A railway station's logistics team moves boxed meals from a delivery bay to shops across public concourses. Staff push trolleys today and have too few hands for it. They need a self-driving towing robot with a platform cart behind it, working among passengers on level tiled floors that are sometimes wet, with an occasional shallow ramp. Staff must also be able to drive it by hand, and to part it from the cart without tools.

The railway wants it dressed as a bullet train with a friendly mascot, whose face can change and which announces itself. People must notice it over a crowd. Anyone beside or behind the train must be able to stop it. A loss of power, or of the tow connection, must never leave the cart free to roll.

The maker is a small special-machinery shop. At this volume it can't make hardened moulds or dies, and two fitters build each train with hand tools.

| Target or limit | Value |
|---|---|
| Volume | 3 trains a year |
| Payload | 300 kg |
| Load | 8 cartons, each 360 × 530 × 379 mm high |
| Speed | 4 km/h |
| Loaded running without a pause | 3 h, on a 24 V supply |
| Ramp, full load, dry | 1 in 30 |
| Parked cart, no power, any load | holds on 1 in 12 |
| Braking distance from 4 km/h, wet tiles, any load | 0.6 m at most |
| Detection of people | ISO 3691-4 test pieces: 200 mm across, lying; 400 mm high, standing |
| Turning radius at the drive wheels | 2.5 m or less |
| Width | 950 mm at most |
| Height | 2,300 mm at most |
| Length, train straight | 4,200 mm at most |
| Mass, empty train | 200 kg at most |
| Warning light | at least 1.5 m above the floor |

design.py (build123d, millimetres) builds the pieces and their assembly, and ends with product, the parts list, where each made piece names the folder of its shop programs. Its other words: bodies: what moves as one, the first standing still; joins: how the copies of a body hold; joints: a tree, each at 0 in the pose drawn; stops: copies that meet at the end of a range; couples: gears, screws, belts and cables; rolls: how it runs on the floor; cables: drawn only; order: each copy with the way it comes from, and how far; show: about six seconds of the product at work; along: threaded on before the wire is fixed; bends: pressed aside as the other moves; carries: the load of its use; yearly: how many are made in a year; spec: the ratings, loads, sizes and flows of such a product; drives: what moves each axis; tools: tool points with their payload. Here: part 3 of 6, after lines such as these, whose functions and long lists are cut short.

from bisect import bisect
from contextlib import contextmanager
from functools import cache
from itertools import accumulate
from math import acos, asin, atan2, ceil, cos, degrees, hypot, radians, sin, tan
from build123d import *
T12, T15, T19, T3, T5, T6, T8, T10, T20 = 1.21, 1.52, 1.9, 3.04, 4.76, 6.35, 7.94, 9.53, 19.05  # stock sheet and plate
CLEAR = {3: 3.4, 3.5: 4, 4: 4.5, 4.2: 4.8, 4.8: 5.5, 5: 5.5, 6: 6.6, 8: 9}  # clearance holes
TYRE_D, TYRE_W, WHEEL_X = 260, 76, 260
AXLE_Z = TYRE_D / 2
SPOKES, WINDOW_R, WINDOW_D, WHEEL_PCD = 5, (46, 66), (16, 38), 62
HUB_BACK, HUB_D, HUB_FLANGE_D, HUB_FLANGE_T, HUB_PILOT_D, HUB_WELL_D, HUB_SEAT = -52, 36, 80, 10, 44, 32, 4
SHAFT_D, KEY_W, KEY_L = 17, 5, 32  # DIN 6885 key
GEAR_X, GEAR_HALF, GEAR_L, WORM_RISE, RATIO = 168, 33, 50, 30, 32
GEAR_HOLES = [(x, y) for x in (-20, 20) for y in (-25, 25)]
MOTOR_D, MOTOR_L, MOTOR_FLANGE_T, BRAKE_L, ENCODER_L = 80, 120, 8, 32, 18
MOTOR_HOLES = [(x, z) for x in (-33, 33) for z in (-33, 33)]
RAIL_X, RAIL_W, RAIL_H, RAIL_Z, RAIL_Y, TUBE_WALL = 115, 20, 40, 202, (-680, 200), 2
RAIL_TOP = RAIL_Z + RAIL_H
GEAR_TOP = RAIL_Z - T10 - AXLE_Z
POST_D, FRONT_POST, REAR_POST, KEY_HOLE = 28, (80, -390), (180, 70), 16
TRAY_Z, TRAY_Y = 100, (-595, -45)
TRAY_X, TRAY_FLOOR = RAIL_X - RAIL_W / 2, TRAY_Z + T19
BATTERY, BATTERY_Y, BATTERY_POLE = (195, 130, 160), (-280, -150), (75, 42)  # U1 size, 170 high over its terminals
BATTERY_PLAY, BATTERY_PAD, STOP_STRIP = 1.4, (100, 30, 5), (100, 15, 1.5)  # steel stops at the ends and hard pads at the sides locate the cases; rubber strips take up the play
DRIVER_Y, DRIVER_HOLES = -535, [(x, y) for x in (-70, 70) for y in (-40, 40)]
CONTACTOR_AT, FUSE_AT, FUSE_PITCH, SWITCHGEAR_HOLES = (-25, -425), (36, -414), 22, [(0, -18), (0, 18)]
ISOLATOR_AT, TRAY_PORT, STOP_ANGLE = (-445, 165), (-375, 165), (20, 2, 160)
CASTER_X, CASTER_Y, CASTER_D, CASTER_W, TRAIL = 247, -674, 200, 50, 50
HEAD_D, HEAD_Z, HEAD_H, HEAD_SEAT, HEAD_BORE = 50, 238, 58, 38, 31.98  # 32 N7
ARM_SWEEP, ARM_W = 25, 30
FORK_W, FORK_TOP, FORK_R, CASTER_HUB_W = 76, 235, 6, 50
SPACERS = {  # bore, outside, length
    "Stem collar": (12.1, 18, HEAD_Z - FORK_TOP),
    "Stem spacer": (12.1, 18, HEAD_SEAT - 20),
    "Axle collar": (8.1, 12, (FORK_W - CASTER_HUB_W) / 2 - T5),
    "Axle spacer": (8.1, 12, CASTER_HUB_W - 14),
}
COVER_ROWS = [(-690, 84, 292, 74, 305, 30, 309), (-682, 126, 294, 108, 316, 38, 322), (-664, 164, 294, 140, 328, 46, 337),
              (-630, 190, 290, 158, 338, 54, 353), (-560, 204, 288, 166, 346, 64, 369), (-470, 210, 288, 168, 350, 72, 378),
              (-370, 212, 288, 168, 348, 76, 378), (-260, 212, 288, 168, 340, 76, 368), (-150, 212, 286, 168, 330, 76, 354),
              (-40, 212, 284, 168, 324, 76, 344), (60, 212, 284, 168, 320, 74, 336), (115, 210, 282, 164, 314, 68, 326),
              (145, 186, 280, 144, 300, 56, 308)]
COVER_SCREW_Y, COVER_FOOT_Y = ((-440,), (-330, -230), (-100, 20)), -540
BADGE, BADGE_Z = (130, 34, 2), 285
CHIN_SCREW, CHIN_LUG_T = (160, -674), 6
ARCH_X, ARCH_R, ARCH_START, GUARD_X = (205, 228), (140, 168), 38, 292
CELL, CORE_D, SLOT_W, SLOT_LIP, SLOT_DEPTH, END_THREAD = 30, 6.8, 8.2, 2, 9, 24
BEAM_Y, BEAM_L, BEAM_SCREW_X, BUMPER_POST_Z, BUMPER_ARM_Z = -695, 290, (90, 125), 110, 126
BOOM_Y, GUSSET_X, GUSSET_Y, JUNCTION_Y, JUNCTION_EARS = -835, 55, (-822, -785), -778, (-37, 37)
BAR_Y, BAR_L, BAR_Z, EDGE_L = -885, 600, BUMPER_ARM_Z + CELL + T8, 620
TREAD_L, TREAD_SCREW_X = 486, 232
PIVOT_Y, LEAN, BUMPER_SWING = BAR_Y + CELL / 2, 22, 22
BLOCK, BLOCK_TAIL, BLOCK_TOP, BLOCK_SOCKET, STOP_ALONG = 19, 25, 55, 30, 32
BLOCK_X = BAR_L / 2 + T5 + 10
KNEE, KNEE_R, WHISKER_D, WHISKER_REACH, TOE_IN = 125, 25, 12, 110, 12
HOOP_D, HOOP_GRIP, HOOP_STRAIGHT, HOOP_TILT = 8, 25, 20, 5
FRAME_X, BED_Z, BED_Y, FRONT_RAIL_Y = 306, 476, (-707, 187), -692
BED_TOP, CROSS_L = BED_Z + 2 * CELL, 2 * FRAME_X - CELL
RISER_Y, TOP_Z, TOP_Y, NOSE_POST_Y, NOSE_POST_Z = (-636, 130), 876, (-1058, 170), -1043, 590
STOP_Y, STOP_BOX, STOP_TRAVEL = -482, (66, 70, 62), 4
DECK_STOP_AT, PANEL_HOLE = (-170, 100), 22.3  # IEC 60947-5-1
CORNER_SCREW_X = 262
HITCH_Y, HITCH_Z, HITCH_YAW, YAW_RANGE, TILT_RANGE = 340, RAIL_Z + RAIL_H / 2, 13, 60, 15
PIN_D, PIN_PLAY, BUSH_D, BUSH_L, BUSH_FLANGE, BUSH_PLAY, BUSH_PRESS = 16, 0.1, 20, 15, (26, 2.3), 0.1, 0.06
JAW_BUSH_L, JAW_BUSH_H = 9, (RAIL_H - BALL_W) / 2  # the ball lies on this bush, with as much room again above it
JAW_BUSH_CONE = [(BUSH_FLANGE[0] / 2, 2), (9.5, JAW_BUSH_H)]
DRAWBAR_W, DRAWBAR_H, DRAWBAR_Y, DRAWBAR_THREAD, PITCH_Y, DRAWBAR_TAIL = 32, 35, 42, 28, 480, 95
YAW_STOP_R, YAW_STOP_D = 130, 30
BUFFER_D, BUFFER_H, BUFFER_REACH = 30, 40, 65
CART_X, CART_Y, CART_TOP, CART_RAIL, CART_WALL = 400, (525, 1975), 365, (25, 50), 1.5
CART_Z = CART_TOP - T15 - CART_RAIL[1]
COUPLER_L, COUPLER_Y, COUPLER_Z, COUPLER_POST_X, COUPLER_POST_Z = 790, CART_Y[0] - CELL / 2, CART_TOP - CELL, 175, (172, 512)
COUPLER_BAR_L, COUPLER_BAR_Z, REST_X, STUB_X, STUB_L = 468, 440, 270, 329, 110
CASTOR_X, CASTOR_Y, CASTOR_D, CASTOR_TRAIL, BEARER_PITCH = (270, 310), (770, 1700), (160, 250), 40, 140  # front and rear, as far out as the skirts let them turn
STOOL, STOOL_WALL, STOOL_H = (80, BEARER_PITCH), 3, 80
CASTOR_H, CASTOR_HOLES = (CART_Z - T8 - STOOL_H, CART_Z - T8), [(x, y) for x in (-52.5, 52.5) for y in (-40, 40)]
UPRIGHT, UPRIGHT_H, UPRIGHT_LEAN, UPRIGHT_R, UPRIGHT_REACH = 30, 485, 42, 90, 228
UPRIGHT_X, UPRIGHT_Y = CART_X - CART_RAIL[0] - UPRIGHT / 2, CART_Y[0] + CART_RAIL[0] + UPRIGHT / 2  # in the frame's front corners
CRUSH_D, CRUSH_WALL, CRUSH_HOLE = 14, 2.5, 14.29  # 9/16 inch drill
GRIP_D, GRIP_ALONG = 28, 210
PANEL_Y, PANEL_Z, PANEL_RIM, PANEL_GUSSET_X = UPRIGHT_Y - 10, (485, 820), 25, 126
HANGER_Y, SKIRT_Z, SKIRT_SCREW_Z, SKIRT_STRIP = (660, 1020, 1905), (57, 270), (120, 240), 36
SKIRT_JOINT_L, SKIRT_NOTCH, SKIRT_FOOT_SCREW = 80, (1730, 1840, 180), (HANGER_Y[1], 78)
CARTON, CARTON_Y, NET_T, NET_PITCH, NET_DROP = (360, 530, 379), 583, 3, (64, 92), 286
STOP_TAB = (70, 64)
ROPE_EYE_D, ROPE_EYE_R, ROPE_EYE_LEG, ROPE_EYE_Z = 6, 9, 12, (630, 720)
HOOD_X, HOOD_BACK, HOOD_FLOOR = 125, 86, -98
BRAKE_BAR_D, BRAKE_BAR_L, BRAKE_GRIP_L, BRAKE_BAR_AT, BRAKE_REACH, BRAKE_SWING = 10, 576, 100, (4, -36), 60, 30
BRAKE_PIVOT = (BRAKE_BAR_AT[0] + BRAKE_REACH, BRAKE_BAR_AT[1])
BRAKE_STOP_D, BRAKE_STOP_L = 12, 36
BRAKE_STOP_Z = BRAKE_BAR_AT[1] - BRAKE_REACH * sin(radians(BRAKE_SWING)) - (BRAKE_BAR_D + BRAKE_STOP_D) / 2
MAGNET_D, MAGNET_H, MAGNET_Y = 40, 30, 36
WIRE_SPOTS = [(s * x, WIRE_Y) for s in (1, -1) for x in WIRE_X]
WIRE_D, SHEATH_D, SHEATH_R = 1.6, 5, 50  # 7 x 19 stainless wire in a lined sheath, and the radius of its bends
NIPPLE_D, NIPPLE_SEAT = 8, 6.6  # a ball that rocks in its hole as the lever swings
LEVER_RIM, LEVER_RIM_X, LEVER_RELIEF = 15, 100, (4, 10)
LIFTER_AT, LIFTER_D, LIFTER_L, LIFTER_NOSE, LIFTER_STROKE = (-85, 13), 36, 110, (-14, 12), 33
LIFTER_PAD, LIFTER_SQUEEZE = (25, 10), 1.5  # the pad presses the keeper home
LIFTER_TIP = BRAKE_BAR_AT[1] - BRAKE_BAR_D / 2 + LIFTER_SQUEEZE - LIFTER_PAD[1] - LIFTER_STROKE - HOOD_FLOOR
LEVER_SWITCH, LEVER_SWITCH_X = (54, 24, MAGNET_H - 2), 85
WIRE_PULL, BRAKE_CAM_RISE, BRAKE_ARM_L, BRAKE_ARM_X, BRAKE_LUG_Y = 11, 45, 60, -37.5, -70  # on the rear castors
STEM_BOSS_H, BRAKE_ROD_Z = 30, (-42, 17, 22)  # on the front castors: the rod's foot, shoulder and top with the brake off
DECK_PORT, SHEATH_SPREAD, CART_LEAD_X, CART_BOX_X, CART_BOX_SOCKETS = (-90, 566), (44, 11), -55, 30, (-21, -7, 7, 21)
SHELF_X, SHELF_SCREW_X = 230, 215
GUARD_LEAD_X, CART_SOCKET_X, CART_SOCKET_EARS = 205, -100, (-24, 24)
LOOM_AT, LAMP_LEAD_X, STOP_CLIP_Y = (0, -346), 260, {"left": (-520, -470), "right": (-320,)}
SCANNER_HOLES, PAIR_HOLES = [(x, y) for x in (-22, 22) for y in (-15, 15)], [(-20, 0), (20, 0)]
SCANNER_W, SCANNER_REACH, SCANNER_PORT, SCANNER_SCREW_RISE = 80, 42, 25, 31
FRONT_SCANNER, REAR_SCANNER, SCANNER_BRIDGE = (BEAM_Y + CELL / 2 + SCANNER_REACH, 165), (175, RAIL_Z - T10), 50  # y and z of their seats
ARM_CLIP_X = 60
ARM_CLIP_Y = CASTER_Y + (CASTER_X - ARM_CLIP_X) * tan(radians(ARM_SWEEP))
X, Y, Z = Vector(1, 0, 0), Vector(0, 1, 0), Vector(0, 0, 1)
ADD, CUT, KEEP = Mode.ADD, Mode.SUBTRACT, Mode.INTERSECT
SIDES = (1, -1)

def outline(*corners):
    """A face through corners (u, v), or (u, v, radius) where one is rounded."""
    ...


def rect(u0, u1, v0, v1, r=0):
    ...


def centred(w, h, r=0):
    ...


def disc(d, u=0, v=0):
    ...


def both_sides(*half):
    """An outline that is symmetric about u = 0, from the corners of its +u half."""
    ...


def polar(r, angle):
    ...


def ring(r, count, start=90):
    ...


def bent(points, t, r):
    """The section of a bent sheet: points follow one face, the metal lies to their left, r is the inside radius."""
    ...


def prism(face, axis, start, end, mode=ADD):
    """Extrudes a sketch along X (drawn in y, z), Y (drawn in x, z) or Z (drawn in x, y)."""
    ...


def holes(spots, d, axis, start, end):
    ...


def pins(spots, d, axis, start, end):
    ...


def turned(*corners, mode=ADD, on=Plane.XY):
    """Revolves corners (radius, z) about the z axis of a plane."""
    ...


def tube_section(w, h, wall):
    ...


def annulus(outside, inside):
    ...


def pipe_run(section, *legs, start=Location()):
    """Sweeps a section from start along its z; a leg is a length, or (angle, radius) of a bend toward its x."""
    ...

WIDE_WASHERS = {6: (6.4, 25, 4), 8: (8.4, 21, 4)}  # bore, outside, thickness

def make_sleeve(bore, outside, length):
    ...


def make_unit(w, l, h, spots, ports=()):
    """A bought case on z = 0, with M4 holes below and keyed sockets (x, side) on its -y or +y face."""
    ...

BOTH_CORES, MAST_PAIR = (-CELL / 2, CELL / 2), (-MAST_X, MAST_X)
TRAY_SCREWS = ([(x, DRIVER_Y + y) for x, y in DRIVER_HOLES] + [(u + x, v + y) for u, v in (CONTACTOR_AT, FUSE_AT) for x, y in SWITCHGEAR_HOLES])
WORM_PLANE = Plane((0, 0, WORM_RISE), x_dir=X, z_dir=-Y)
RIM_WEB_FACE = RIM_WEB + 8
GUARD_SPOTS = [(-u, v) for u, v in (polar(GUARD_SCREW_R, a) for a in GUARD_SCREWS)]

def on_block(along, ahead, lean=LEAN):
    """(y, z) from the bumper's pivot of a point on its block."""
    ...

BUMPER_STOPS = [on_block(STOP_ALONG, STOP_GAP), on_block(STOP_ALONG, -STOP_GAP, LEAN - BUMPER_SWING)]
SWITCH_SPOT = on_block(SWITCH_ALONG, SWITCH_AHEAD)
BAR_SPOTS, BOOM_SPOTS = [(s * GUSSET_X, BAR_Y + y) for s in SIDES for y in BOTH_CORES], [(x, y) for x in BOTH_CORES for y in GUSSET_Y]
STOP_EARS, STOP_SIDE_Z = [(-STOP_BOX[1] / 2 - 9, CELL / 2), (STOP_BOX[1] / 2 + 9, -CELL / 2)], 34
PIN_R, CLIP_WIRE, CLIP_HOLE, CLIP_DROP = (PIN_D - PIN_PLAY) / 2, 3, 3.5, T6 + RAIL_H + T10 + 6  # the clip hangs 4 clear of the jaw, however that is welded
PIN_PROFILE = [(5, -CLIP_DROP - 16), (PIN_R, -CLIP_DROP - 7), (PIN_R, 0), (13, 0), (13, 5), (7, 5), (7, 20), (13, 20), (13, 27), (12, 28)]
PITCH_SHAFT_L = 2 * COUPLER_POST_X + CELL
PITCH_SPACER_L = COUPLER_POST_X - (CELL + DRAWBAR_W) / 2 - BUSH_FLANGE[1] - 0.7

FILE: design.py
def make_jaw_bush():
    """z = 0 is the face under its flange, a cone that the rod end tilts over."""
    bore, r = (PIN_D + BUSH_PLAY) / 2, (BUSH_D + BUSH_PRESS) / 2
    with BuildPart() as p:
        turned((bore, -JAW_BUSH_L), (BUSH_D / 2 - 0.5, -JAW_BUSH_L), (r, 1 - JAW_BUSH_L), (r, 0), (BUSH_FLANGE[0] / 2, 0), *JAW_BUSH_CONE, (bore + 0.5, JAW_BUSH_H), (bore, JAW_BUSH_H - 0.5))
    return p.part


def make_hitch_pin():
    """A drop pin with a knob, pulled by hand to uncouple the cart; z = 0 is the face under its collar."""
    with BuildPart() as p:
        turned((0, PIN_PROFILE[0][1]), *PIN_PROFILE, (0, PIN_PROFILE[-1][1]))
        holes([(0, -CLIP_DROP)], CLIP_HOLE, X, -PIN_D, PIN_D)
    return p.part


def make_r_clip():
    """Its straight leg lies along x through the pin, and its hump round it."""
    eye, wave, hump = 8, 5, PIN_R + CLIP_WIRE / 2
    reach = polar(hump, 45)[0]
    slant = (eye + polar(eye, 45)[1] - reach) * 2 ** 0.5
    leg = reach + polar(eye + slant + 2 * wave, 45)[0]
    with BuildPart() as p:
        pipe_run(disc(CLIP_WIRE), 20 + leg, (225, eye), slant, (-90, -wave), (90, hump), (-75, -wave), 6, start=Plane((-20, 0, 0), x_dir=Y, z_dir=X).location)
    return p.part


def make_yaw_stop():
    return make_sleeve(8.2, YAW_STOP_D, RAIL_H)


def make_pitch_shaft():
    with BuildPart() as p:
        pins([(0, 0)], PIN_D - 0.04, Z, 0, PITCH_SHAFT_L)
        holes([(0, 0)], 8, Z, 0, END_THREAD)
        holes([(0, 0)], 8, Z, PITCH_SHAFT_L - END_THREAD, PITCH_SHAFT_L)
    return p.part


def make_pitch_spacer():
    return make_sleeve(17, 20, PITCH_SPACER_L)


def make_buffer_plate():
    """y = 0 lies over the pitch axis."""
    with BuildPart() as p:
        prism(both_sides((18, -BUFFER_REACH - 18, 8), (55, COUPLER_Y - PITCH_Y - 15, 8), (55, COUPLER_Y - PITCH_Y + 15, 8), (18, BUFFER_REACH + 18, 8)), Z, 0, T8)
        holes([(s * 38, COUPLER_Y - PITCH_Y) for s in SIDES], CLEAR[6], Z, 0, T8)
        holes([(0, s * BUFFER_REACH) for s in SIDES], 8, Z, 0, T8)
    return p.part


def make_buffer():
    with BuildPart() as p:
        turned((0, -10), (4, -10), (4, 0), (BUFFER_D / 2, 0), (BUFFER_D / 2, BUFFER_H), (0, BUFFER_H))
    return p.part


def make_rest_plate():
    """Lies on the coupling beam and laps onto the cart's deck; its wing stands against the upright, as a side guide."""
    wing = UPRIGHT_X - UPRIGHT / 2 - 1 - REST_X
    with BuildPart() as p:
        prism(outline((-35, -CELL / 2, 5), (35, -CELL / 2, 5), (35, 20, 5), (wing, 20, 5), (wing, 60, 5), (-35, 60, 5)), Z, 0, T5)
        holes([(-20, 0), (20, 0)], CLEAR[6], Z, 0, T5)
    return p.part


# The clamp's sizes run forward from the coupling beam's face. Its screw has 8 to spare before its relief reaches the clamp; 50 N on the lever gives 4.5 kN,
# and with that the frame doesn't gape under 1.7 kN at the drawbar. Slackened, it hangs on the beam by its lip, and its jaw stays hooked behind the upright.
THRUST_D, THRUST_T, SPIGOT, TAKE_UP = 25, 13, (8, 6), 8
CLAMP_LEG, CLAMP_BACK, CLAMP_THROAT, CLAMP_OPEN, CLAMP_LIP = 24, 30, CELL + 2, 18.5, (22, 8)
CLAMP_JAW, CLAMP_FACE = CELL + CART_RAIL[0] + UPRIGHT, CLAMP_OPEN + CLAMP_LEG
TOMMY_HEAD, RELIEF = CLAMP_FACE + TAKE_UP + 3.5, (9.4, 3.15)
TOMMY_PROFILE = [(SPIGOT[0] / 2, THRUST_T - SPIGOT[1]), (SPIGOT[0] / 2, THRUST_T), (5, THRUST_T), (6, THRUST_T + 1), (6, TOMMY_HEAD), (11, TOMMY_HEAD), (11, TOMMY_HEAD + 25), (10, TOMMY_HEAD + 26)]
LEVER_D, LEVER_AT, LEVER_ENDS = 12, TOMMY_HEAD + 14, (-82, 216)


def make_clamp():
    """y = 0 is the screw's axis; its jaw reaches under the cart, behind the upright."""
    low, jaw, (lip, thick) = -CLAMP_THROAT - CLAMP_BACK, -CLAMP_JAW, CLAMP_LIP
    with BuildPart() as p:
        prism(outline((CLAMP_FACE, low, 14), (CLAMP_FACE, CELL + thick, 14), (-lip, CELL + thick, 3), (-lip, CELL, 3), (CLAMP_OPEN, CELL, 5), (CLAMP_OPEN, -CLAMP_THROAT, 5),
                      (jaw, -CLAMP_THROAT, 5), (jaw, 20, 3), (jaw - 12, 20, 4), (jaw - CLAMP_LEG, -CLAMP_THROAT, 20), (jaw - CLAMP_LEG, low, 14)), Z, 0, T20)
        holes([(0, T20 / 2)], 12, X, CLAMP_OPEN, CLAMP_FACE)
    return p.part


def make_thrust_pad():
    """DIN 6311; its snap ring is left out"""
    with BuildPart() as p:
        turned((0, 0), (THRUST_D / 2, 0), (THRUST_D / 2, 5), (9, 7), (9, THRUST_T), (0, THRUST_T))
        holes([(0, 0)], SPIGOT[0] + 0.1, Z, THRUST_T - SPIGOT[1] - 0.5, THRUST_T)
    return p.part


def make_clamp_screw():
    """A tommy screw, M12."""
    with BuildPart() as p:
        turned((0, TOMMY_PROFILE[0][1]), *TOMMY_PROFILE, (0, TOMMY_PROFILE[-1][1]))
        prism(annulus(13, RELIEF[0]), Z, TOMMY_HEAD - RELIEF[1], TOMMY_HEAD, CUT)
        holes([(0, LEVER_AT)], LEVER_D + 0.2, X, -11, 11)
    return p.part


def make_clamp_lever():
    with BuildPart() as p:
        pins([(0, 0)], LEVER_D, Z, *LEVER_ENDS)
    return p.part


# ---------------------------------------------------------------- cart

CART_L, CART_INSIDE = CART_Y[1] - CART_Y[0], 2 * (CART_X - CART_RAIL[0])
UPRIGHT_SETBACK = UPRIGHT_R * tan(radians(UPRIGHT_LEAN / 2))
UPRIGHT_LEGS = (CART_TOP - CART_Z + UPRIGHT_H - UPRIGHT_SETBACK, (UPRIGHT_LEAN, UPRIGHT_R), UPRIGHT_REACH - UPRIGHT_SETBACK)
GRIP_L = 2 * UPRIGHT_X - UPRIGHT


def make_cart_side_rail():
    with BuildPart() as p:
        prism(tube_section(*CART_RAIL, CART_WALL), Y, 0, CART_L)
        holes([(0, y - CART_Y[0]) for y in HANGER_Y], CRUSH_HOLE, Z, -CART_RAIL[1], CART_RAIL[1])
    return p.part


def make_crush_sleeve():
    return make_sleeve(CRUSH_D - 2 * CRUSH_WALL, CRUSH_D, CART_RAIL[1])


def make_cart_cross_rail():
    with BuildPart() as p:
        prism(tube_section(*CART_RAIL, CART_WALL), X, -CART_INSIDE / 2, CART_INSIDE / 2)
    return p.part


def make_cart_deck():
    with BuildPart() as p:
        prism(rect(2 - CART_X, CART_X - 2, 2, CART_L - 2, 5), Z, 0, T15)
        holes([(s * (CART_X - CART_RAIL[0] / 2), y - CART_Y[0]) for s in SIDES for y in HANGER_Y], CLEAR[8], Z, 0, T15)
        prism([Pos(s * UPRIGHT_X, UPRIGHT_Y - CART_Y[0]) * centred(UPRIGHT + 1, UPRIGHT + 1, 2) for s in SIDES], Z, 0, T15, CUT)
        holes([(DECK_PORT[0], DECK_PORT[1] - CART_Y[0])], 24, Z, 0, T15)
    return p.part


def make_castor_plate():
    with BuildPart() as p:
        prism(centred(134, BEARER_PITCH + 10, 6), Z, 0, T8)
        holes(CASTOR_HOLES, 8, Z, 0, T8)
        prism(centred(60, 106, 12), Z, 0, T8, CUT)
    return p.part


def make_castor_stool():
    with BuildPart() as p:
        prism(tube_section(*STOOL, STOOL_WALL), Z, 0, STOOL_H)
    return p.part


def make_upright():
    with BuildPart() as p:
        pipe_run(tube_section(UPRIGHT, UPRIGHT, TUBE_WALL), *UPRIGHT_LEGS)
    return p.part


def make_end_panel():
    """y = 0 is its face; its top rim is folded forward, the lower one back between the uprights."""
    high = PANEL_Z[1] - PANEL_Z[0]
    with BuildPart() as p:
        prism(bent([(-PANEL_RIM, high), (0, high), (0, 0), (20, 0)], T12, 1.5), X, -GRIP_L / 2, GRIP_L / 2)
    return p.part


def make_panel_gusset():
    """The origin is the corner under the end panel's top rim."""
    with BuildPart() as p:
        prism(outline((-3, 0), (2 - PANEL_RIM, 0), (2 - PANEL_RIM, -5), (-5, -40), (0, -40), (0, -3)), Z, 0, T19)
    return p.part


def make_stop_tab():
    """Hangs under the rear rail, so that the corner bumpers guard its button."""
    w, h = STOP_TAB
    with BuildPart() as p:
        prism(both_sides((w / 2, -h / 2, 12), (w / 2, h / 2)), Z, -T3, 0)
        holes([(0, 0)], PANEL_HOLE, Z, -T3, 0)
    return p.part


ROPE_EYE_LEGS = (ROPE_EYE_LEG, (90, ROPE_EYE_R), ROPE_EYE_Z[1] - ROPE_EYE_Z[0] - 2 * ROPE_EYE_R, (90, ROPE_EYE_R), ROPE_EYE_LEG)


def make_rope_eye():
    with BuildPart() as p:
        pipe_run(disc(ROPE_EYE_D), *ROPE_EYE_LEGS)
    return p.part


def make_cart_handle():
    return make_sleeve(GRIP_D - 2 * CART_WALL, GRIP_D, GRIP_L)

# Springs apply the drum brakes in all four castors. Lifting the bar to the handle, with 110 N, pulls them off through four cables;
# under tow a magnet, fed by the tug's safety controller, keeps the bar up with 160 of the 300 N that it has on this keeper. A stop, a flat battery or a parted plug lets it drop.
# To go on, the lifter pushes the bar back up to the magnet (175 N at most) and springs home; a switch tells the controller whether the lever is up.
HOOD_R, LEVER_X = GRIP_D / 2, HOOD_X - T19 - 1
LEVER_TOP = HOOD_R - MAGNET_H
NIPPLE_Z = LEVER_TOP + (NIPPLE_D ** 2 - NIPPLE_SEAT ** 2) ** 0.5 / 2


def make_brake_cover():
    """The hood over the brake lever; the origin is the handle's axis."""
    r = HOOD_R
    with BuildPart() as p:
        prism(bent([(HOOD_BACK, HOOD_FLOOR + 32), (HOOD_BACK, HOOD_FLOOR), (-r, HOOD_FLOOR), (-r, r), (HOOD_BACK - 16, r)], T15, r), X, -HOOD_X, HOOD_X)
        holes([(0, MAGNET_Y)], CLEAR[5], Z, r, r + T15)
        holes([(0, BRAKE_STOP_Z)], CLEAR[5], Y, -r - T15, -r)
        holes([(LEVER_SWITCH_X + x, MAGNET_Y) for x, _ in PAIR_HOLES], CLEAR[4], Z, r, r + T15)
        holes(WIRE_SPOTS, CLEAR[6], Z, HOOD_FLOOR - T15, HOOD_FLOOR)
        holes([LIFTER_AT], 16.5, Z, HOOD_FLOOR - T15, HOOD_FLOOR)
    return p.part


def make_brake_cheek():
    """Drawn in the hood's y and z; the bar swings in its slot."""
    r = HOOD_R
    with BuildPart() as p:
        prism(outline((-r, -r), (-r, HOOD_FLOOR, r), (HOOD_BACK, HOOD_FLOOR, r), (HOOD_BACK, r, 16), (r, r), (r, -r, r)), Z, 0, T19)
        holes([BRAKE_PIVOT], 8.2, Z, 0, T19)
        with BuildSketch():
            SlotArc(CenterArc(BRAKE_PIVOT, BRAKE_REACH, 178, BRAKE_SWING + 4, mode=Mode.PRIVATE), BRAKE_BAR_D + 3)
        extrude(amount=T19, mode=CUT)
    return p.part


def make_brake_lever():
    """A channel whose back is the magnet's keeper, and takes the cables' nipples; two folded rims keep it flat under their pull."""
    low, front, back = BRAKE_PIVOT[1] - 13, BRAKE_BAR_AT[0] - 12, BRAKE_PIVOT[0] + 12
    rim, (wide, deep) = LEVER_TOP - LEVER_RIM, LEVER_RELIEF
    with BuildPart() as p:
        prism(bent([(LEVER_X, low), (LEVER_X, LEVER_TOP), (-LEVER_X, LEVER_TOP), (-LEVER_X, low)], T3, 3), Y, front, back)
        prism(outline((front, 0), (front, low, 10), (back, low, 10), (back, 0)), X, -LEVER_X, LEVER_X, KEEP)
        prism(rect(-LEVER_RIM_X, LEVER_RIM_X, front, back), Z, low, 0, CUT)
        prism(bent([(back, rim), (back, LEVER_TOP), (front, LEVER_TOP), (front, rim)], T3, 3), X, -LEVER_RIM_X, LEVER_RIM_X)
        prism([Pos(s * (LEVER_RIM_X + wide / 2), y) * centred(wide, 2 * deep, wide / 2) for s in SIDES for y in (front, back)], Z, low, 0, CUT)
        holes([BRAKE_BAR_AT], BRAKE_BAR_D + 0.3, X, -LEVER_X, LEVER_X)
        holes([BRAKE_PIVOT], SPACERS["Axle collar"][1] + 0.3, X, -LEVER_X, LEVER_X)
        holes(WIRE_SPOTS, NIPPLE_SEAT, Z, LEVER_TOP - T3, LEVER_TOP)
    return p.part


def make_cable_nipple():
    with BuildPart() as p:
        Sphere(NIPPLE_D / 2)
        holes([(0, 0)], WIRE_D, Z, -NIPPLE_D, NIPPLE_D)
    return p.part


def make_brake_bar():
    with BuildPart() as p:
        pins([(0, 0)], BRAKE_BAR_D, Z, 0, BRAKE_BAR_L)
    return p.part


def make_brake_grip():
    return make_sleeve(BRAKE_BAR_D + 0.1, 22, BRAKE_GRIP_L)


def make_bar_collar():
    with BuildPart() as p:
        prism(annulus(24, BRAKE_BAR_D), Z, 0, 9)
        prism(rect(-0.5, 0.5, -13, 0), Z, 0, 9, CUT)
    return p.part


def make_brake_magnet():
    """z = 0 is its back."""
    with BuildPart() as p:
        pins([(0, 0)], MAGNET_D, Z, 0, MAGNET_H)
        prism(annulus(MAGNET_D - 6, 18), Z, MAGNET_H - 0.5, MAGNET_H, CUT)
        holes([(0, 0)], 5, Z, 0, 12)
    return p.part


def make_brake_stop():
    with BuildPart() as p:
        pins([(0, 0)], BRAKE_STOP_D, Z, 0, BRAKE_STOP_L)
        holes([(0, 0)], 5, Z, 0, 12)
    return p.part


PISTON_Z, PISTON_H = -60, 6


def make_lifter_case():
    """z = 0 is the hood's floor, which two nuts on its nose clamp; motor, screw and return spring lie undrawn inside."""
    low, high = LIFTER_NOSE
    with BuildPart() as p:
        turned((0, low - LIFTER_L), (LIFTER_D / 2, low - LIFTER_L, 3), (LIFTER_D / 2, low, 3), (8, low), (8, high - 1), (7, high), (0, high))
        holes([(0, 0)], 16.2, Z, PISTON_Z, PISTON_Z + PISTON_H + LIFTER_STROKE)
        holes([(0, 0)], 10.1, Z, PISTON_Z, high)
    return p.part


def make_lifter_rod():
    with BuildPart() as p:
        pins([(0, 0)], 16, Z, PISTON_Z, PISTON_Z + PISTON_H)
        pins([(0, 0)], 10, Z, PISTON_Z, LIFTER_TIP)
        holes([(0, 0)], 6, Z, LIFTER_TIP - 14, LIFTER_TIP)
    return p.part


def make_lifter_pad():
    with BuildPart() as p:
        pins([(0, 0)], LIFTER_PAD[0], Z, 0, LIFTER_PAD[1])
        pins([(0, 0)], 6, Z, -10, 0)
    return p.part


def make_lever_switch():
    return make_unit(*LEVER_SWITCH, PAIR_HOLES)


def make_cable_adjuster():
    """A hollow M6 screw; z = 0 is the wall that it stands in, and the sheath ends in its head."""
    with BuildPart() as p:
        turned((1.3, 12), (3, 12), (3, -12), (4.5, -12), (4.5, -24), (2.6, -24), (2.6, -15), (1.3, -15))
    return p.part


def make_cart_corner():
    """The origin is the deck's rear left corner, at half the rail's height."""
    with BuildPart() as p:
        prism(outline((0, 0), (0, -70), (14, -64, 4), (14, 14, 20), (-64, 14, 4), (-70, 0)), Z, -CART_RAIL[1] / 2, CART_RAIL[1] / 2)
    return p.part


SKIRT_Y = (HANGER_Y[0] - CELL / 2, HANGER_Y[-1] + CELL / 2)


def make_skirt():
    """Drawn in the cart's y and z."""
    (front, back), (low, high), (start, end, floor) = SKIRT_Y, SKIRT_Z, SKIRT_NOTCH
    with BuildPart() as p:
        prism(outline((front, low, 4), (back, low, 4), (back, high, 4), (end, high, 4), (end, floor, 4), (start, floor, 4), (start, high, 4), (front, high, 4)), Z, 0, T15)
        holes([(y, z) for y in HANGER_Y for z in SKIRT_SCREW_Z], CLEAR[6], Z, 0, T15)
        holes([SKIRT_FOOT_SCREW], CLEAR[6], Z, 0, T15)
    return p.part


def make_skirt_joint():
    """The cover plate over the middle hanger."""
    with BuildPart() as p:
        prism(rect(-SKIRT_JOINT_L / 2, SKIRT_JOINT_L / 2, SKIRT_Z[0] + SKIRT_STRIP + 1, SKIRT_Z[1], 4), Z, 0, T15)
        holes([(0, z) for z in SKIRT_SCREW_Z], CLEAR[6], Z, 0, T15)
    return p.part


def make_skirt_strip():
    with BuildPart() as p:
        prism(rect(*SKIRT_Y, SKIRT_Z[0], SKIRT_Z[0] + SKIRT_STRIP, 3), Z, 0, 8)
        holes([SKIRT_FOOT_SCREW], 13, Z, 0, 8)
    return p.part


def make_skirt_guard():
    """x = 0 lies on the front hanger."""
    low, high = SKIRT_Z
    with BuildPart() as p:
        prism(outline((-95, low + 30, 4), (-55, low - 8, 4), (-5, low - 8, 4), (22, low + 8, 4), (22, high - 8, 4), (-55, high - 8, 4), (-95, high - 62, 4)), Z, 0, T3)
        holes([(0, z - 20) for z in SKIRT_SCREW_Z], CLEAR[6], Z, 0, T3)
    return p.part


SWIVEL_AXLE, RIGID_AXLE = (d / 2 - high for d, high in zip(CASTOR_D, CASTOR_H))
BRAKE_CAM_Z = RIGID_AXLE + BRAKE_CAM_RISE
BRAKE_WIRE_Z = BRAKE_CAM_Z + BRAKE_ARM_L


def castor_top():
    prism(centred(134, 108, 10), Z, -6, 0)
    holes(CASTOR_HOLES, CLEAR[8], Z, -6, 0)


def castor_legs(top, trail, axle):
    prism(outline((-42, top), (42, top), (trail + 24, axle - 20, 16), (trail - 24, axle - 20, 16)), X, -35, 35)
    prism(rect(-200, 200, -400, top - 6), X, -30, 30, CUT)
    pins([(trail, axle)], 20, X, -39, 39)


def castor_wheel(d):
    r = d / 2
    turned((10.05, -29.8), (26, -29.8), (28, -8), (r - 33, -6), (r - 29, -25), (r, -25, 10), (r, 25, 10), (r - 29, 25), (r - 33, 6), (28, 8), (26, 29.8), (10.05, 29.8))


def make_swivel_plate():
    """Its stem is hollow for the brake's rod, and the cable's sheath ends on the boss above it."""
    _, shoulder, top = BRAKE_ROD_Z
    with BuildPart() as p:
        castor_top()
        turned((0, -6), (45, -6), (45, -20), (10, -20), (10, -34.1), (16, -34.1), (16, -38), (0, -38))
        pins([(0, 0)], 16, Z, 0, STEM_BOSS_H)
        turned((0, -38), (3.05, -38), (3.05, shoulder - WIRE_PULL), (5.05, shoulder - WIRE_PULL), (5.05, top), (1.3, top), (1.3, STEM_BOSS_H), (0, STEM_BOSS_H), mode=CUT)
    return p.part


def make_brake_rod():
    """Lies on the swivel's axis, so that it works the brake whichever way the fork stands."""
    foot, shoulder, top = BRAKE_ROD_Z
    with BuildPart() as p:
        turned((0, foot), (3, foot), (3, shoulder), (5, shoulder), (5, top), (0, top))
    return p.part


def make_swivel_fork():
    """With the brake's back plate; rocker, link, shoes and spring lie undrawn in the case under the crown and down one leg."""
    with BuildPart() as p:
        castor_legs(-28, CASTOR_TRAIL, SWIVEL_AXLE)
        pins([(0, 0)], 88, Z, -28, -20.05)
        prism(centred(60, 44), Z, -58, -34)
        prism(outline((-12, -36, 4), (16, -36, 4), (CASTOR_TRAIL + 8, SWIVEL_AXLE + 22, 4), (CASTOR_TRAIL - 20, SWIVEL_AXLE + 22, 4)), X, -44, -35)
        prism(Pos(CASTOR_TRAIL, SWIVEL_AXLE) * annulus(94, 58), X, -30, -27)
        holes([(0, 0)], 20.1, Z, -35, -20)
        holes([(0, 0)], 34, Z, BRAKE_ROD_Z[0] - WIRE_PULL - 0.5, -34)
    return p.part


def make_swivel_wheel():
    with BuildPart() as p:
        castor_wheel(CASTOR_D[0])
        prism(annulus(90, 80), Z, -26.5, -6)  # brake drum
    return p.part


def make_rigid_fork():
    """With the brake's back plate, and the lug that its cable's sheath ends in; shoes and spring lie undrawn in the drum."""
    with BuildPart() as p:
        castor_top()
        castor_legs(-6, 0, RIGID_AXLE)
        prism(Pos(0, RIGID_AXLE) * annulus(124, 58), X, -30, -27)
        prism(rect(BRAKE_LUG_Y, 0, BRAKE_WIRE_Z - 8, BRAKE_WIRE_Z + 8), X, -35, -30)
        prism(rect(BRAKE_ARM_X - 7, -30, BRAKE_WIRE_Z - 8, BRAKE_WIRE_Z + 8), Y, BRAKE_LUG_Y - 4, BRAKE_LUG_Y)
        holes([(BRAKE_ARM_X, BRAKE_WIRE_Z)], 2.6, Y, BRAKE_LUG_Y - 4, BRAKE_LUG_Y)
        holes([(0, BRAKE_CAM_Z)], 12.1, X, -35, -27)
    return p.part


def make_rigid_wheel():
    with BuildPart() as p:
        castor_wheel(CASTOR_D[1])
        prism(annulus(120, 110), Z, -26.5, -6)  # brake drum
    return p.part


def make_brake_arm():
    """Stands up from its cam, whose axis is x."""
    with BuildPart() as p:
        prism(outline((-11, -11, 10), (11, -11, 10), (5, BRAKE_ARM_L + 6, 4), (-5, BRAKE_ARM_L + 6, 4)), X, BRAKE_ARM_X - 2.4, BRAKE_ARM_X + 2.4)
        pins([(0, 0)], 12, X, BRAKE_ARM_X, -26.9)
        pins([(0, 0)], 16, X, -26.9, -22)
    return p.part


def make_carton():
    w, l, h = CARTON
    with BuildPart() as p:
        prism(centred(w, l, 4), Z, 0, h)
        chamfer(p.edges().group_by(Axis.Z)[0] + p.edges().group_by(Axis.Z)[-1], 3)
        prism(centred(w - 8, l - 8), Z, 4, h - 4, CUT)
        prism(centred(2, l - 16), Z, h - 4, h, CUT)  # where the flaps meet
    return p.part


LOAD_X, LOAD_L, LOAD_H = CARTON[0] + 1, 2 * CARTON[1] + 2, 2 * CARTON[2]


def net_panel(border, inside):
    """A panel of diamond meshes; inside(u, v) says where a whole mesh fits."""
    du, dv = NET_PITCH
    a, b = du / 2 - 7, dv / 2 - 10
    middles = [(du * (i + j % 2 / 2), dv * j / 2) for i in range(-14, 14) for j in range(-22, 23)]
    meshes = [[(u - a, v), (u, v - b), (u + a, v), (u, v + b)] for u, v in middles]
    return Face(border.outer_wire(), [Wire.make_polygon(m) for m in meshes if all(inside(*c) for c in m)])


def net_hem(u):
    """The height of the net's side hem, from the load's top and middle."""
    return -285 - 220 * ((u + 70) / (LOAD_L / 2 + (70 if u > -70 else -70))) ** 2


def make_net():
    """The origin is the middle of the load's top."""
    x, y, hem = LOAD_X, LOAD_L / 2, 6
    side = outline((y, 0), (-y, 0), *[(u, net_hem(u)) for u in (y * (k / 8 - 1) for k in range(17))])
    top = net_panel(centred(2 * x + 2 * NET_T, 2 * y + 2 * NET_T), lambda u, v: abs(u) < x - hem and abs(v) < y - hem)
    flank = net_panel(side, lambda u, v: abs(u) < y - hem and net_hem(u) + hem < v < -2)
    end = net_panel(rect(-x - NET_T, x + NET_T, -NET_DROP, 0), lambda u, v: abs(u) < x - 2 and hem - NET_DROP < v < -2)
    panels = [Solid.extrude(top, Z * NET_T)]
    for s in SIDES:
        panels += [Solid.extrude(Plane.YZ.offset(s * x) * flank, X * s * NET_T), Solid.extrude(Plane.XZ.offset(-s * y) * end, Y * s * NET_T)]
    with BuildPart() as p:
        add(panels, clean=False)
    return p.part


# ---------------------------------------------------------------- where each copy goes, in the order of assembly

# Every machine screw without a locknut carries a dry locking patch

places, pieces, order, joins = {}, {}, [], []
bodies = {"tug": []}
bench = {"steps": order, "frame": Location(), "body": "tug"}


def at(point=(0, 0, 0), z=Z, x=None):
    return Location(Plane(point, x_dir=x if x is not None else Y if abs(Vector(z).X) > 0.99 else X, z_dir=z))


def world(point):
    return [round(v, 3) for v in (bench["frame"] * Pos(point)).position]


def heading(way):
    return [round(v, 5) for v in (bench["frame"] * Pos(way)).position - bench["frame"].position]


@contextmanager
def using(**changes):
    before = dict(bench)
    bench.update(changes)
    yield
    bench.update(before)


def within(frame=Location(), body=None):
    return using(frame=bench["frame"] * frame, body=body or bench["body"])


@contextmanager
def group(name, way=Z, travel=400, then=()):
    """What is built aside, and then put in as one."""
    with using(steps=(steps := [])):
        yield
    bench["steps"].append({"group": name, "steps": steps})
    step(["@" + name], way, travel, then)


def place(piece, spot=Location(), body=None):
    places.setdefault(piece, []).append(bench["frame"] * spot)
    name = f"{piece}-{len(places[piece])}"
    bodies.setdefault(body or bench["body"], []).append(name)
    return name


def step(names, way=Z, travel=200, then=()):
    """then: further moves that lead on to the outside."""
    moves = {"path": [heading(move) for move in (way * travel, *then)]} if then else {"from": heading(way), "travel": travel}
    bench["steps"].append({"put": list(names), **moves})


def put(piece, *spots, way=Z, travel=200, body=None, join=None, to=(), then=()):
    """Puts copies in with one move, and joins each to the copies named."""
    names = [place(piece, spot, body) for spot in spots or [Location()]]
    step(names, way, travel, then)
    joins.extend([name, other, join] for name in names for other in ([to] if isinstance(to, str) else to))
    return names[0] if len(names) == 1 else names


SCREWS = {"button": ("Button screw M", "ISO7380 M"), "cap": ("Cap screw M", "ISO4762 M"), "tapping": ("Tapping screw ", "TAPPING "), "set": ("Set screw M", "ISO4026 M")}


def screws(kind, d, length, points, way, then=(), washer=False, depth=0):
    """Screws whose heads bear at points and face along way; a wide washer bridges a profile's slot. depth: how far down a well they sit."""
    if washer:
        put(f"Wide washer M{ceil(d)}", *[at(p, way) for p in points], way=way, travel=length + 10, then=then)
        points = [way * WIDE_WASHERS[ceil(d)][2] + p for p in points]
    name, standard = (f"{word}{d}x{length}" for word in SCREWS[kind])
    pieces[name] = {"bought": standard}
    return put(name, *[at(p, way) for p in points], way=way, travel=depth + length + 10, then=then)


def sunk_screws(mouths, way, through=CELL):
    """M8 screws that go down a profile's counterbores."""
    pieces["Button screw M8x20"] = {"bought": "ISO7380 M8x20"}
    put("Button screw M8x20", *[at(way * (SLOT_LIP - through) + mouth, way) for mouth in mouths], way=way, travel=through + 25)


def slot_nuts(points, face, along, travel):
    """Nuts that slide into a slot from the end that along points to."""
    for point in sorted(points, key=lambda p: Vector(p).dot(along)):
        put("Slot nut", at(point, face, along), way=along, travel=travel)


def bearing(size, spot, way, inner, outer):
    names = [place(f"Bearing {size} inner", spot, inner), place(f"Bearing {size} outer", spot, outer)]
    step(names, way, 80)
    return names


def pair(x, y, z):
    return [(s * x, y, z) for s in SIDES]


HANDS = ((1, "left"), (-1, "right"))
joints, couples, drives, stops, wheels = [], [], [], [], []


def hinge(name, on, moves, point, axis, **more):
    joints.append({"name": name, "type": "hinge", "on": on, "moves": moves, "at": world(point), "axis": heading(axis), **more})


def emergency_stop(name, on, case, button, seat=0, others=()):
    """Puts in a bought stop, whose button stands seat above its origin and latches when pressed."""
    case, button = place(case), place(button, Pos(0, 0, seat), name)
    step([case, button, *others], travel=100)
    joints.append({"name": name, "type": "slide", "on": on, "moves": name, "at": world((0, 0, seat)), "axis": heading(-Z), "range": [0, STOP_TRAVEL], "holds_by": [button, case]})
    stops.extend({"joint": name, "at": end, "between": [button, case]} for end in (0, STOP_TRAVEL))


# The chassis is MIG welded, then coated.
with within(Pos(0, 0, TRAY_Z)):
    tray, battery_end = put("Battery tray"), BATTERY[1] / 2 + BATTERY_PLAY
    battery_stops = put("Battery stop", Pos(0, BATTERY_Y[1] + battery_end, T19), Pos(0, BATTERY_Y[0] - battery_end, T19) * Rot(0, 0, 180), join="weld", to=tray)
rails = [put("Chassis rail", Pos(s * RAIL_X, 0, HITCH_Z), way=s * X, join="weld", to=tray) for s in SIDES]
motor_plate = put("Motor plate", Pos(0, 0, RAIL_Z - T10), way=-Z, join="weld", to=rails)
put("Top plate", Pos(0, 0, RAIL_TOP), join="weld", to=rails)
put("Post plate", Pos(0, FRONT_POST[1], RAIL_TOP), join="weld", to=rails)
put("Front plate", Pos(0, BEAM_Y, RAIL_TOP), join="weld", to=rails)
arms, heads = [], {}
for (s, side), rail in zip(HANDS, rails):
    along = Vector(-s * cos(radians(ARM_SWEEP)), sin(radians(ARM_SWEEP)), 0)
    arms.append(put("Caster arm", at((s * CASTER_X, CASTER_Y, RAIL_TOP + RAIL_H / 2), s * Z, along), join="weld", to=[rail, *arms]))
    heads[side] = put("Caster head", Pos(s * CASTER_X, CASTER_Y, HEAD_Z), way=-along, join="weld", to=arms[-1])
posts = [(s * x, y) for x, y in (FRONT_POST, REAR_POST) for s in SIDES]
put("Post", *[Pos(x, y, RAIL_TOP + T6) for x, y in posts])
screws("cap", 8, 25, pair(*FRONT_POST, RAIL_TOP), -Z, depth=RAIL_TOP - TRAY_Z)
screws("cap", 8, 25, pair(*REAR_POST, RAIL_TOP), -Z)

put("Tube plug 20x40", *[at(p, Y) for p in pair(RAIL_X, RAIL_Y[1], HITCH_Z)], way=Y, travel=30)
joins.extend([f"Tube plug 20x40-{k}", rail, "press"] for k, rail in enumerate(rails, 1))
with within(Pos(0, *REAR_SCANNER)):
    put("Scanner", at(z=-Z), way=-Z, travel=60)
    screws("button", 4, 16, [(x, y, T10) for x, y in SCANNER_HOLES], Z, depth=RAIL_H + T6)
for s, rail, arm in zip(SIDES, rails, arms):
    put("Cable clip", at((s * (RAIL_X + RAIL_W / 2), REAR_SCANNER[0], HITCH_Z), s * X, Z), way=s * X, travel=30, join="glue", to=rail)
    put("Cable clip", at((s * ARM_CLIP_X, ARM_CLIP_Y, RAIL_TOP + RAIL_H), Z, Y), travel=30, join="glue", to=arm)

with within(Pos(0, 0, TRAY_Z)):
    for s, y, stop in zip(SIDES, BATTERY_Y[::-1], battery_stops):
        put("Stop strip", at((0, y + s * battery_end, T19 + 11), -s * Y), way=-s * Y, travel=20, then=[300 * Z], join="glue", to=stop)
        put("Battery pad", *[at((s * (TRAY_X - T19), middle, 60), -s * X) for middle in BATTERY_Y], way=-s * X, travel=20, then=[300 * Z], join="glue", to=tray)
    put("Motor driver", Pos(0, DRIVER_Y, T19), travel=10, then=[56 * Y, 300 * Z])
    for piece, spot in (("Contactor", CONTACTOR_AT), ("Fuse holder", FUSE_AT)):
        put(piece, Pos(*spot, T19), travel=62, then=[-60 * Y, 300 * Z])
    for s in SIDES:
        wall = at((s * (TRAY_X - T19), ISOLATOR_AT[0], ISOLATOR_AT[1] - TRAY_Z), s * X)
        put("Isolator" if s > 0 else "Charging socket", wall, way=-s * X, travel=32 if s > 0 else 14, then=[-20 * Y, 300 * Z])
        put("Panel nut M24", wall * Pos(0, 0, T19), way=s * X, travel=40)
        put("Tray grommet", at((s * (TRAY_X - T19), TRAY_PORT[0], TRAY_PORT[1] - TRAY_Z), s * X), way=s * X, travel=20)
    screws("button", 4, 8, [(x, y, 0) for x, y in TRAY_SCREWS], -Z)

for s, side in HANDS:
    wheel, rotor = f"{side} wheel", f"{side} rotor"
    with within(Pos(s * GEAR_X, 0, AXLE_Z)):
        out, flange = at(z=s * X, x=Y), Location(WORM_PLANE) * Pos(0, 0, GEAR_L)
        with group(f"{side} gearmotor", -Z):
            case, shaft, worm = place("Gearbox case"), place("Output shaft", out, wheel), place("Worm", Location(WORM_PLANE), rotor)
            rings = [place(f"Gearbox bearing {ring_}", out * Pos(0, 0, z), body) for z in (-26, 14) for ring_, body in (("inner", wheel), ("outer", "tug"))]
            step([case, shaft, worm, *rings, place("Gearbox seal", out * Pos(0, 0, 26.5)), place("Gearbox cap", at((-s * 26.5, 0, 0), -s * X))])
            stator, armature = place("Motor stator", flange), place("Motor rotor", flange, rotor)
            step([stator, armature, place("Brake", flange * Pos(0, 0, MOTOR_L) * Rot(0, 0, 90 - 90 * s)), place("Encoder", flange * Pos(0, 0, MOTOR_L + BRAKE_L))], -Y)
            screws("cap", 5, 16, [(x, -GEAR_L - MOTOR_FLANGE_T, WORM_RISE + z) for x, z in MOTOR_HOLES], -Y)
        screws("cap", 6, 20, [(x, y, GEAR_TOP + T10) for x, y in GEAR_HOLES], Z)
        hinge(rotor, "tug", rotor, (0, 0, WORM_RISE), Y)
    with within(at((s * WHEEL_X, 0, AXLE_Z), s * X, Y), wheel):
        put("Key", Pos(SHAFT_D / 2 - 3, 0, HUB_BACK + 8), way=X, travel=20)
        put("Hub")
        put("Washer M12", Pos(0, 0, HUB_SEAT))
        put("Locknut M12", Pos(0, 0, HUB_SEAT + 2.5))
        with group(wheel):
            tyre = put("Tyre", way=-Z, join="press", to=put("Rim"))
        screws("button", 6, 18, [(x, y, RIM_WEB_FACE) for x, y in ring(WHEEL_PCD / 2, SPOKES, 54)], Z)
    hinge(wheel, "tug", wheel, (s * WHEEL_X, 0, AXLE_Z), X)
    couples.append({"follows": rotor, "drive": wheel, "ratio": RATIO, "between": [worm, shaft], "unit": True})
    # 250 W at 3,000 rpm is 0.8 N m; through 32:1 at 70% it gives 17.8 N m, and 47 at the driver's limit of 37 A
    drives.append({"joint": wheel, "by": [stator, armature], "rated": 17.8, "peak": 47, "speed": 560, "brake": True})
    wheels.append([wheel, tyre])

for s, side in HANDS:
    fork, wheel = f"{side} caster", f"{side} caster wheel"
    with within(Pos(s * CASTER_X, CASTER_Y, 0), fork):
        upper = bearing("6201", Pos(0, 0, HEAD_Z + HEAD_SEAT - 10), -Z, fork, "tug")
        put("Stem spacer", Pos(0, 0, HEAD_Z + 10), way=-Z, travel=80)
        lower = bearing("6201", Pos(0, 0, HEAD_Z), -Z, fork, "tug")
        joins.extend([rings[1], heads[side], "press"] for rings in (upper, lower))
        with group(fork, -Z):
            crown = put("Fork crown", Pos(0, 0, FORK_TOP))
            put("Fork blade", *[at((x, 0, FORK_TOP), X, Y) for x in (-FORK_W / 2, FORK_W / 2 - T5)], way=-Z, join="weld", to=crown)
            put("Stem", Pos(0, 0, FORK_TOP - T5), way=-Z, travel=80)
            put("Stem collar", Pos(0, 0, FORK_TOP))
        put("Locknut M12", Pos(0, 0, HEAD_Z + HEAD_SEAT), travel=50)
        put("Caster cap", Pos(0, 0, HEAD_Z + HEAD_H), body="tug", travel=30, join="press", to=heads[side])
        hinge(fork, "tug", fork, (0, 0, HEAD_Z), Z)
        hinge(wheel, fork, wheel, (0, TRAIL, CASTER_D / 2), X)
        with within(at((0, TRAIL, CASTER_D / 2), s * X, Y)):
            half = CASTER_HUB_W / 2
            with group(wheel, X):
                core, tyre = place("Caster core", body=wheel), place("Caster tyre", body=wheel)
                step([core, tyre])
                joins.append([bearing("608", Pos(0, 0, -half), -Z, fork, wheel)[1], core, "press"])
                put("Axle spacer", Pos(0, 0, 7 - half))
                joins.append([bearing("608", Pos(0, 0, half - 7), Z, fork, wheel)[1], core, "press"])
                put("Axle collar", Pos(0, 0, half))
                put("Axle collar", at((0, 0, -half), -Z), way=-Z)
            screws("button", 8, 90, [(0, 0, -FORK_W / 2)], -Z)
            put("Locknut M8", Pos(0, 0, FORK_W / 2), travel=30)
        wheels.append([wheel, tyre])

with group("bumper frame", -Z, 300):
    beam_z, post_front, boom_top = RAIL_TOP - CELL / 2, BEAM_Y - CELL / 2, BUMPER_ARM_Z + CELL / 2
    put("Bumper post", Pos(0, BEAM_Y, BUMPER_POST_Z))
    for s in SIDES:
        slot_nuts([(s * CELL, BEAM_Y, RAIL_TOP - CELL - 21)], s * X, Z, 60)
    slot_nuts([(x, post_front, boom_top + 21) for x in BOTH_CORES], -Y, Z, 80)
    slot_nuts([(x, BEAM_Y + CELL / 2, FRONT_SCANNER[1] + SCANNER_SCREW_RISE) for x in BOTH_CORES], Y, Z, 80)
    put("Bumper boom", at((0, BOOM_Y, BUMPER_ARM_Z), Y), way=-Y)
    sunk_screws([(x, BEAM_Y + CELL / 2, BUMPER_ARM_Z) for x in BOTH_CORES], Y)
    slot_nuts([(x, post_front - 21, boom_top) for x in BOTH_CORES] + [(x, y, boom_top) for x, y in BOOM_SPOTS], Z, -Y, 140)
    put("Corner bracket", *[at((x, post_front, boom_top), Z, -Y) for x in BOTH_CORES])
    screws("button", 6, 12, [(x, post_front - 21, boom_top + 4) for x in BOTH_CORES], Z)
    screws("button", 6, 12, [(x, post_front - 4, boom_top + 21) for x in BOTH_CORES], -Y)
    with within(at((-CELL, JUNCTION_Y, BUMPER_ARM_Z), -X, Y)):
        slot_nuts([(x, 0, 0) for x in JUNCTION_EARS], Z, -X, 200)
        put("Junction box")
        screws("button", 6, 12, [(x, 0, 4) for x in JUNCTION_EARS], Z)
    beam = put("Bumper beam", at((-BEAM_L / 2, BEAM_Y, beam_z), X, Z))
    for s in SIDES:
        slot_nuts([(s * (CELL + 21), BEAM_Y, RAIL_TOP - CELL)], -Z, s * X, 130)
        slot_nuts([(s * x, BEAM_Y, RAIL_TOP) for x in BEAM_SCREW_X], Z, s * X, 80)
        put("Corner bracket", at((s * CELL, BEAM_Y, RAIL_TOP - CELL), -Z, s * X), way=s * X)
        screws("button", 6, 12, [(s * (CELL + 21), BEAM_Y, RAIL_TOP - CELL - 4)], -Z)
        screws("button", 6, 12, [(s * (CELL + 4), BEAM_Y, RAIL_TOP - CELL - 21)], s * X)
        put("Small end cap", at((s * BEAM_L / 2, BEAM_Y, beam_z), s * X), way=s * X, travel=30, join="press", to=beam)
    put("Bumper gusset", Pos(0, 0, boom_top))
    screws("button", 6, 16, [(x, y, boom_top + T8) for x, y in BOOM_SPOTS], Z)
    bar = put("Bumper bar", at((-BAR_L / 2, BAR_Y, BAR_Z), X, Y))
    slot_nuts([(x, y, BAR_Z - CELL / 2) for x, y in BAR_SPOTS], -Z, X, 380)
    screws("button", 6, 16, [(x, y, boom_top) for x, y in BAR_SPOTS], -Z)
    slot_nuts(pair(TREAD_SCREW_X, BAR_Y - CELL / 2, BAR_Z + CELL / 2), Z, X, 560)
    put("Safety edge", Pos(0, BAR_Y - CELL, BAR_Z), way=X, travel=620, join="glue", to=bar)
    put("Tread plate", Pos(0, BAR_Y, BAR_Z + CELL / 2))
    screws("button", 6, 10, pair(TREAD_SCREW_X, BAR_Y - CELL / 2, BAR_Z + CELL / 2 + T3), Z)
    with group("front scanner", Y), within(Pos(0, *FRONT_SCANNER)):
        put("Scanner bracket", Pos(0, -SCANNER_REACH, 0))
        put("Scanner", at(z=-Z), way=-Z)
        screws("button", 4, 10, [(x, y, T3) for x, y in SCANNER_HOLES], Z)
    screws("button", 6, 10, [(x, BEAM_Y + CELL / 2 + T3, FRONT_SCANNER[1] + SCANNER_SCREW_RISE) for x in BOTH_CORES], Y)
screws("button", 8, 50, [(x, BEAM_Y, RAIL_TOP + T5) for x in BOTH_CORES], Z)
screws("button", 6, 12, [p for x in BEAM_SCREW_X for p in pair(x, BEAM_Y, RAIL_TOP + T5)], Z)

with within(Pos(0, PIVOT_Y, BAR_Z)):
    cheek_x, blocks, rests = BAR_L / 2 + T5, [], []
    for s in SIDES:
        put("Bumper cheek", at((s * (BAR_L + T5) / 2 - T5 / 2, 0, 0), X, Y), way=s * X)
        screws("button", 8, 20, [(s * cheek_x, -CELL, 0)], s * X)
        rests.append(screws("cap", 5, 6, [(s * cheek_x, y, z) for y, z in BUMPER_STOPS], s * X))
        put("Proximity switch", at((s * cheek_x, *SWITCH_SPOT), -s * X), way=-s * X, travel=40)
        put("Panel nut M8", at((s * BAR_L / 2, *SWITCH_SPOT), -s * X), way=-s * X, travel=40)
    up = Vector(0, *on_block(1, 0))
    with group("hoop", up), within(body="bumper"):
        ahead = Vector(0, *polar(1, 180 - HOOP_TILT))
        forward = {s: ahead * cos(radians(TOE_IN)) - X * (s * sin(radians(TOE_IN))) for s in SIDES}
        hoop = put("Hoop", at(X * BLOCK_X + up * KNEE + forward[1] * (WHISKER_REACH - HOOP_GRIP), forward[1], forward[1].cross(ahead.cross(X))))
        for s in SIDES:
            foot = X * (s * BLOCK_X)
            put("Bumper arm", at(foot + up * (BLOCK_TOP - BLOCK_SOCKET), up, forward[s] - up * forward[s].dot(up)), way=-forward[s], travel=50, join="crimp", to=hoop)
            blocks.append(put("Bumper block", at(foot, up, X), way=-up, travel=60))
            screws("set", 4, 4, [foot + up * (BLOCK_TOP - 10) + up.cross(X) * (WHISKER_D / 2 + 4)], up.cross(X))
    for s in SIDES:
        put("Shoulder screw", at((s * cheek_x, 0, 0), s * X), way=s * X, travel=60)
    hinge("bumper", "tug", "bumper", (0, 0, 0), -X, range=[0, BUMPER_SWING], holds_by="load")  # its weight brings it back; the hoop also bends under a push
    stops += [{"joint": "bumper", "at": angle, "between": [blocks[0], screw]} for angle, screw in zip((0, BUMPER_SWING), rests[0])]

# Batteries and covers go in from above. In service the middle cover comes out sideways under the bed, and then each battery by its handle.
for y, turn in zip(BATTERY_Y, (0, 180)):
    with within(Pos(0, y, 0) * Rot(0, 0, turn)):
        battery, strap = put("Battery", Pos(0, 0, TRAY_FLOOR), travel=400), place("Battery strap")
        bench["steps"].append({"put": [strap], "in_place": "tied"})
        joins.append([strap, battery, "tie"])
        put("Terminal boot", *[Pos(p) for p in pair(*BATTERY_POLE, TRAY_FLOOR + BATTERY[2])], travel=30, join="press", to=battery)
with group("front cover"):
    cover = put("Front cover")
    put("Left lens", way=-Y, join="glue", to=cover)
    put("Right lens", way=-Y, join="glue", to=cover)
    put("Badge", at((0, COVER_ROWS[0][0], BADGE_Z), -Y), way=-Y, join="glue", to=cover)
screws("button", 5, 12, pair(*CHIN_SCREW, RAIL_TOP + T5 + CHIN_LUG_T), Z)
with group("rear cover"):
    put("Rear cover")
    for s in SIDES:
        put("Mudguard", Pos(s * ARCH_X[1], 0, AXLE_Z) * Rot(0, 0, 90 - 90 * s), way=s * X)
        screws("tapping", 3.5, 13, [(s * (ARCH_X[1] - 4), y, AXLE_Z + z) for y, z in GUARD_SPOTS], -s * X, [-s * 30 * X, -200 * Z])
put("Middle cover", travel=400)
screws("tapping", 4.8, 16, [p for y in sum(COVER_SCREW_Y, ()) for p in pair(RAIL_X, y, RAIL_TOP + 4)], Z, depth=130)

# The bed: each cross rail is tapped in its cores, and drawn against the side rails. Screws in profiles are tightened to 8 N m (M8) and 4 N m (M6).
bed_z, outside, bed_back = BED_Z + CELL, FRAME_X + CELL / 2, REAR_POST[1] + CELL / 2
cross_y = (FRONT_RAIL_Y, FRONT_POST[1], REAR_POST[1])

with group("bed"):
    side_rails = [put("Right bed rail", at((-FRAME_X, BED_Y[0], bed_z), Y, Z))]
    front_rail = put("Bed front rail", at((-CROSS_L / 2, FRONT_RAIL_Y, bed_z), X, Z), way=X)
    cross_rails = put("Bed cross rail", *[at((-CROSS_L / 2, y, bed_z), X, Z) for y in cross_y[1:]], way=X)
    slot_nuts([p for y in cross_y[1:] for p in pair(SHELF_SCREW_X, y, BED_TOP)], Z, X, 540)
    slot_nuts([p for z in BOTH_CORES for p in pair(CORNER_SCREW_X, BED_Y[0], bed_z + z)], -Y, X, 580)
    slot_nuts([(x, bed_back, BED_TOP - CELL / 2) for x in (CART_SOCKET_X + ear for ear in CART_SOCKET_EARS)], Y, X, 450)
    side_rails.append(put("Left bed rail", at((FRAME_X, BED_Y[0], bed_z), Y, Z), way=X))
    for s in SIDES:
        slot_nuts([(s * outside, STOP_Y + s * y, bed_z + z) for y, z in STOP_EARS], s * X, -Y, 300)
        sunk_screws([(s * outside, y, bed_z + z) for y in cross_y for z in BOTH_CORES], s * X)
    risers = [p for y in RISER_Y for p in pair(FRAME_X, y, BED_TOP)]
    put("Riser", *[Pos(p) for p in risers])
    sunk_screws([(x, y, BED_Z) for x, y, _ in risers], -Z, 2 * CELL)
sunk_screws([(x, y, BED_TOP) for x, y in posts], Z, 2 * CELL)
for s, rail in zip(SIDES, side_rails[::-1]):
    put("End cap", at((s * FRAME_X, BED_Y[1], bed_z), Y, Z), way=Y, travel=30, join="press", to=rail)
    put("Corner guard", at((s * outside, BED_Y[0], bed_z), s * Z, s * X), way=-Y, travel=80)
    screws("button", 6, 12, [(s * CORNER_SCREW_X, BED_Y[0] - 4, bed_z + z) for z in BOTH_CORES], -Y)
    put("Cable clip", at((s * LAMP_LEAD_X, FRONT_RAIL_Y, BED_TOP), Z, Y), travel=30, join="glue", to=front_rail)
    put("Cable clip", at((s * LAMP_LEAD_X, FRONT_POST[1], BED_TOP), Z, Y), travel=30, join="glue", to=cross_rails[0])
for (s, side), rail in zip(HANDS, side_rails[::-1]):
    put("Cable clip", *[at((s * (FRAME_X - CELL / 2), y, bed_z), -s * X, Y) for y in STOP_CLIP_Y[side]], way=-s * X, travel=30, join="glue", to=rail)
    with within(at((s * outside, STOP_Y, bed_z), s * X, s * Y)):
        emergency_stop(f"{side} stop", "tug", "Stop box", "Stop button", STOP_BOX[0], [place("Reset button", at((0, STOP_BOX[2] / 2, STOP_SIDE_Z), Y))])
        screws("button", 6, 12, [(x, y, 4) for x, y in STOP_EARS], Z)
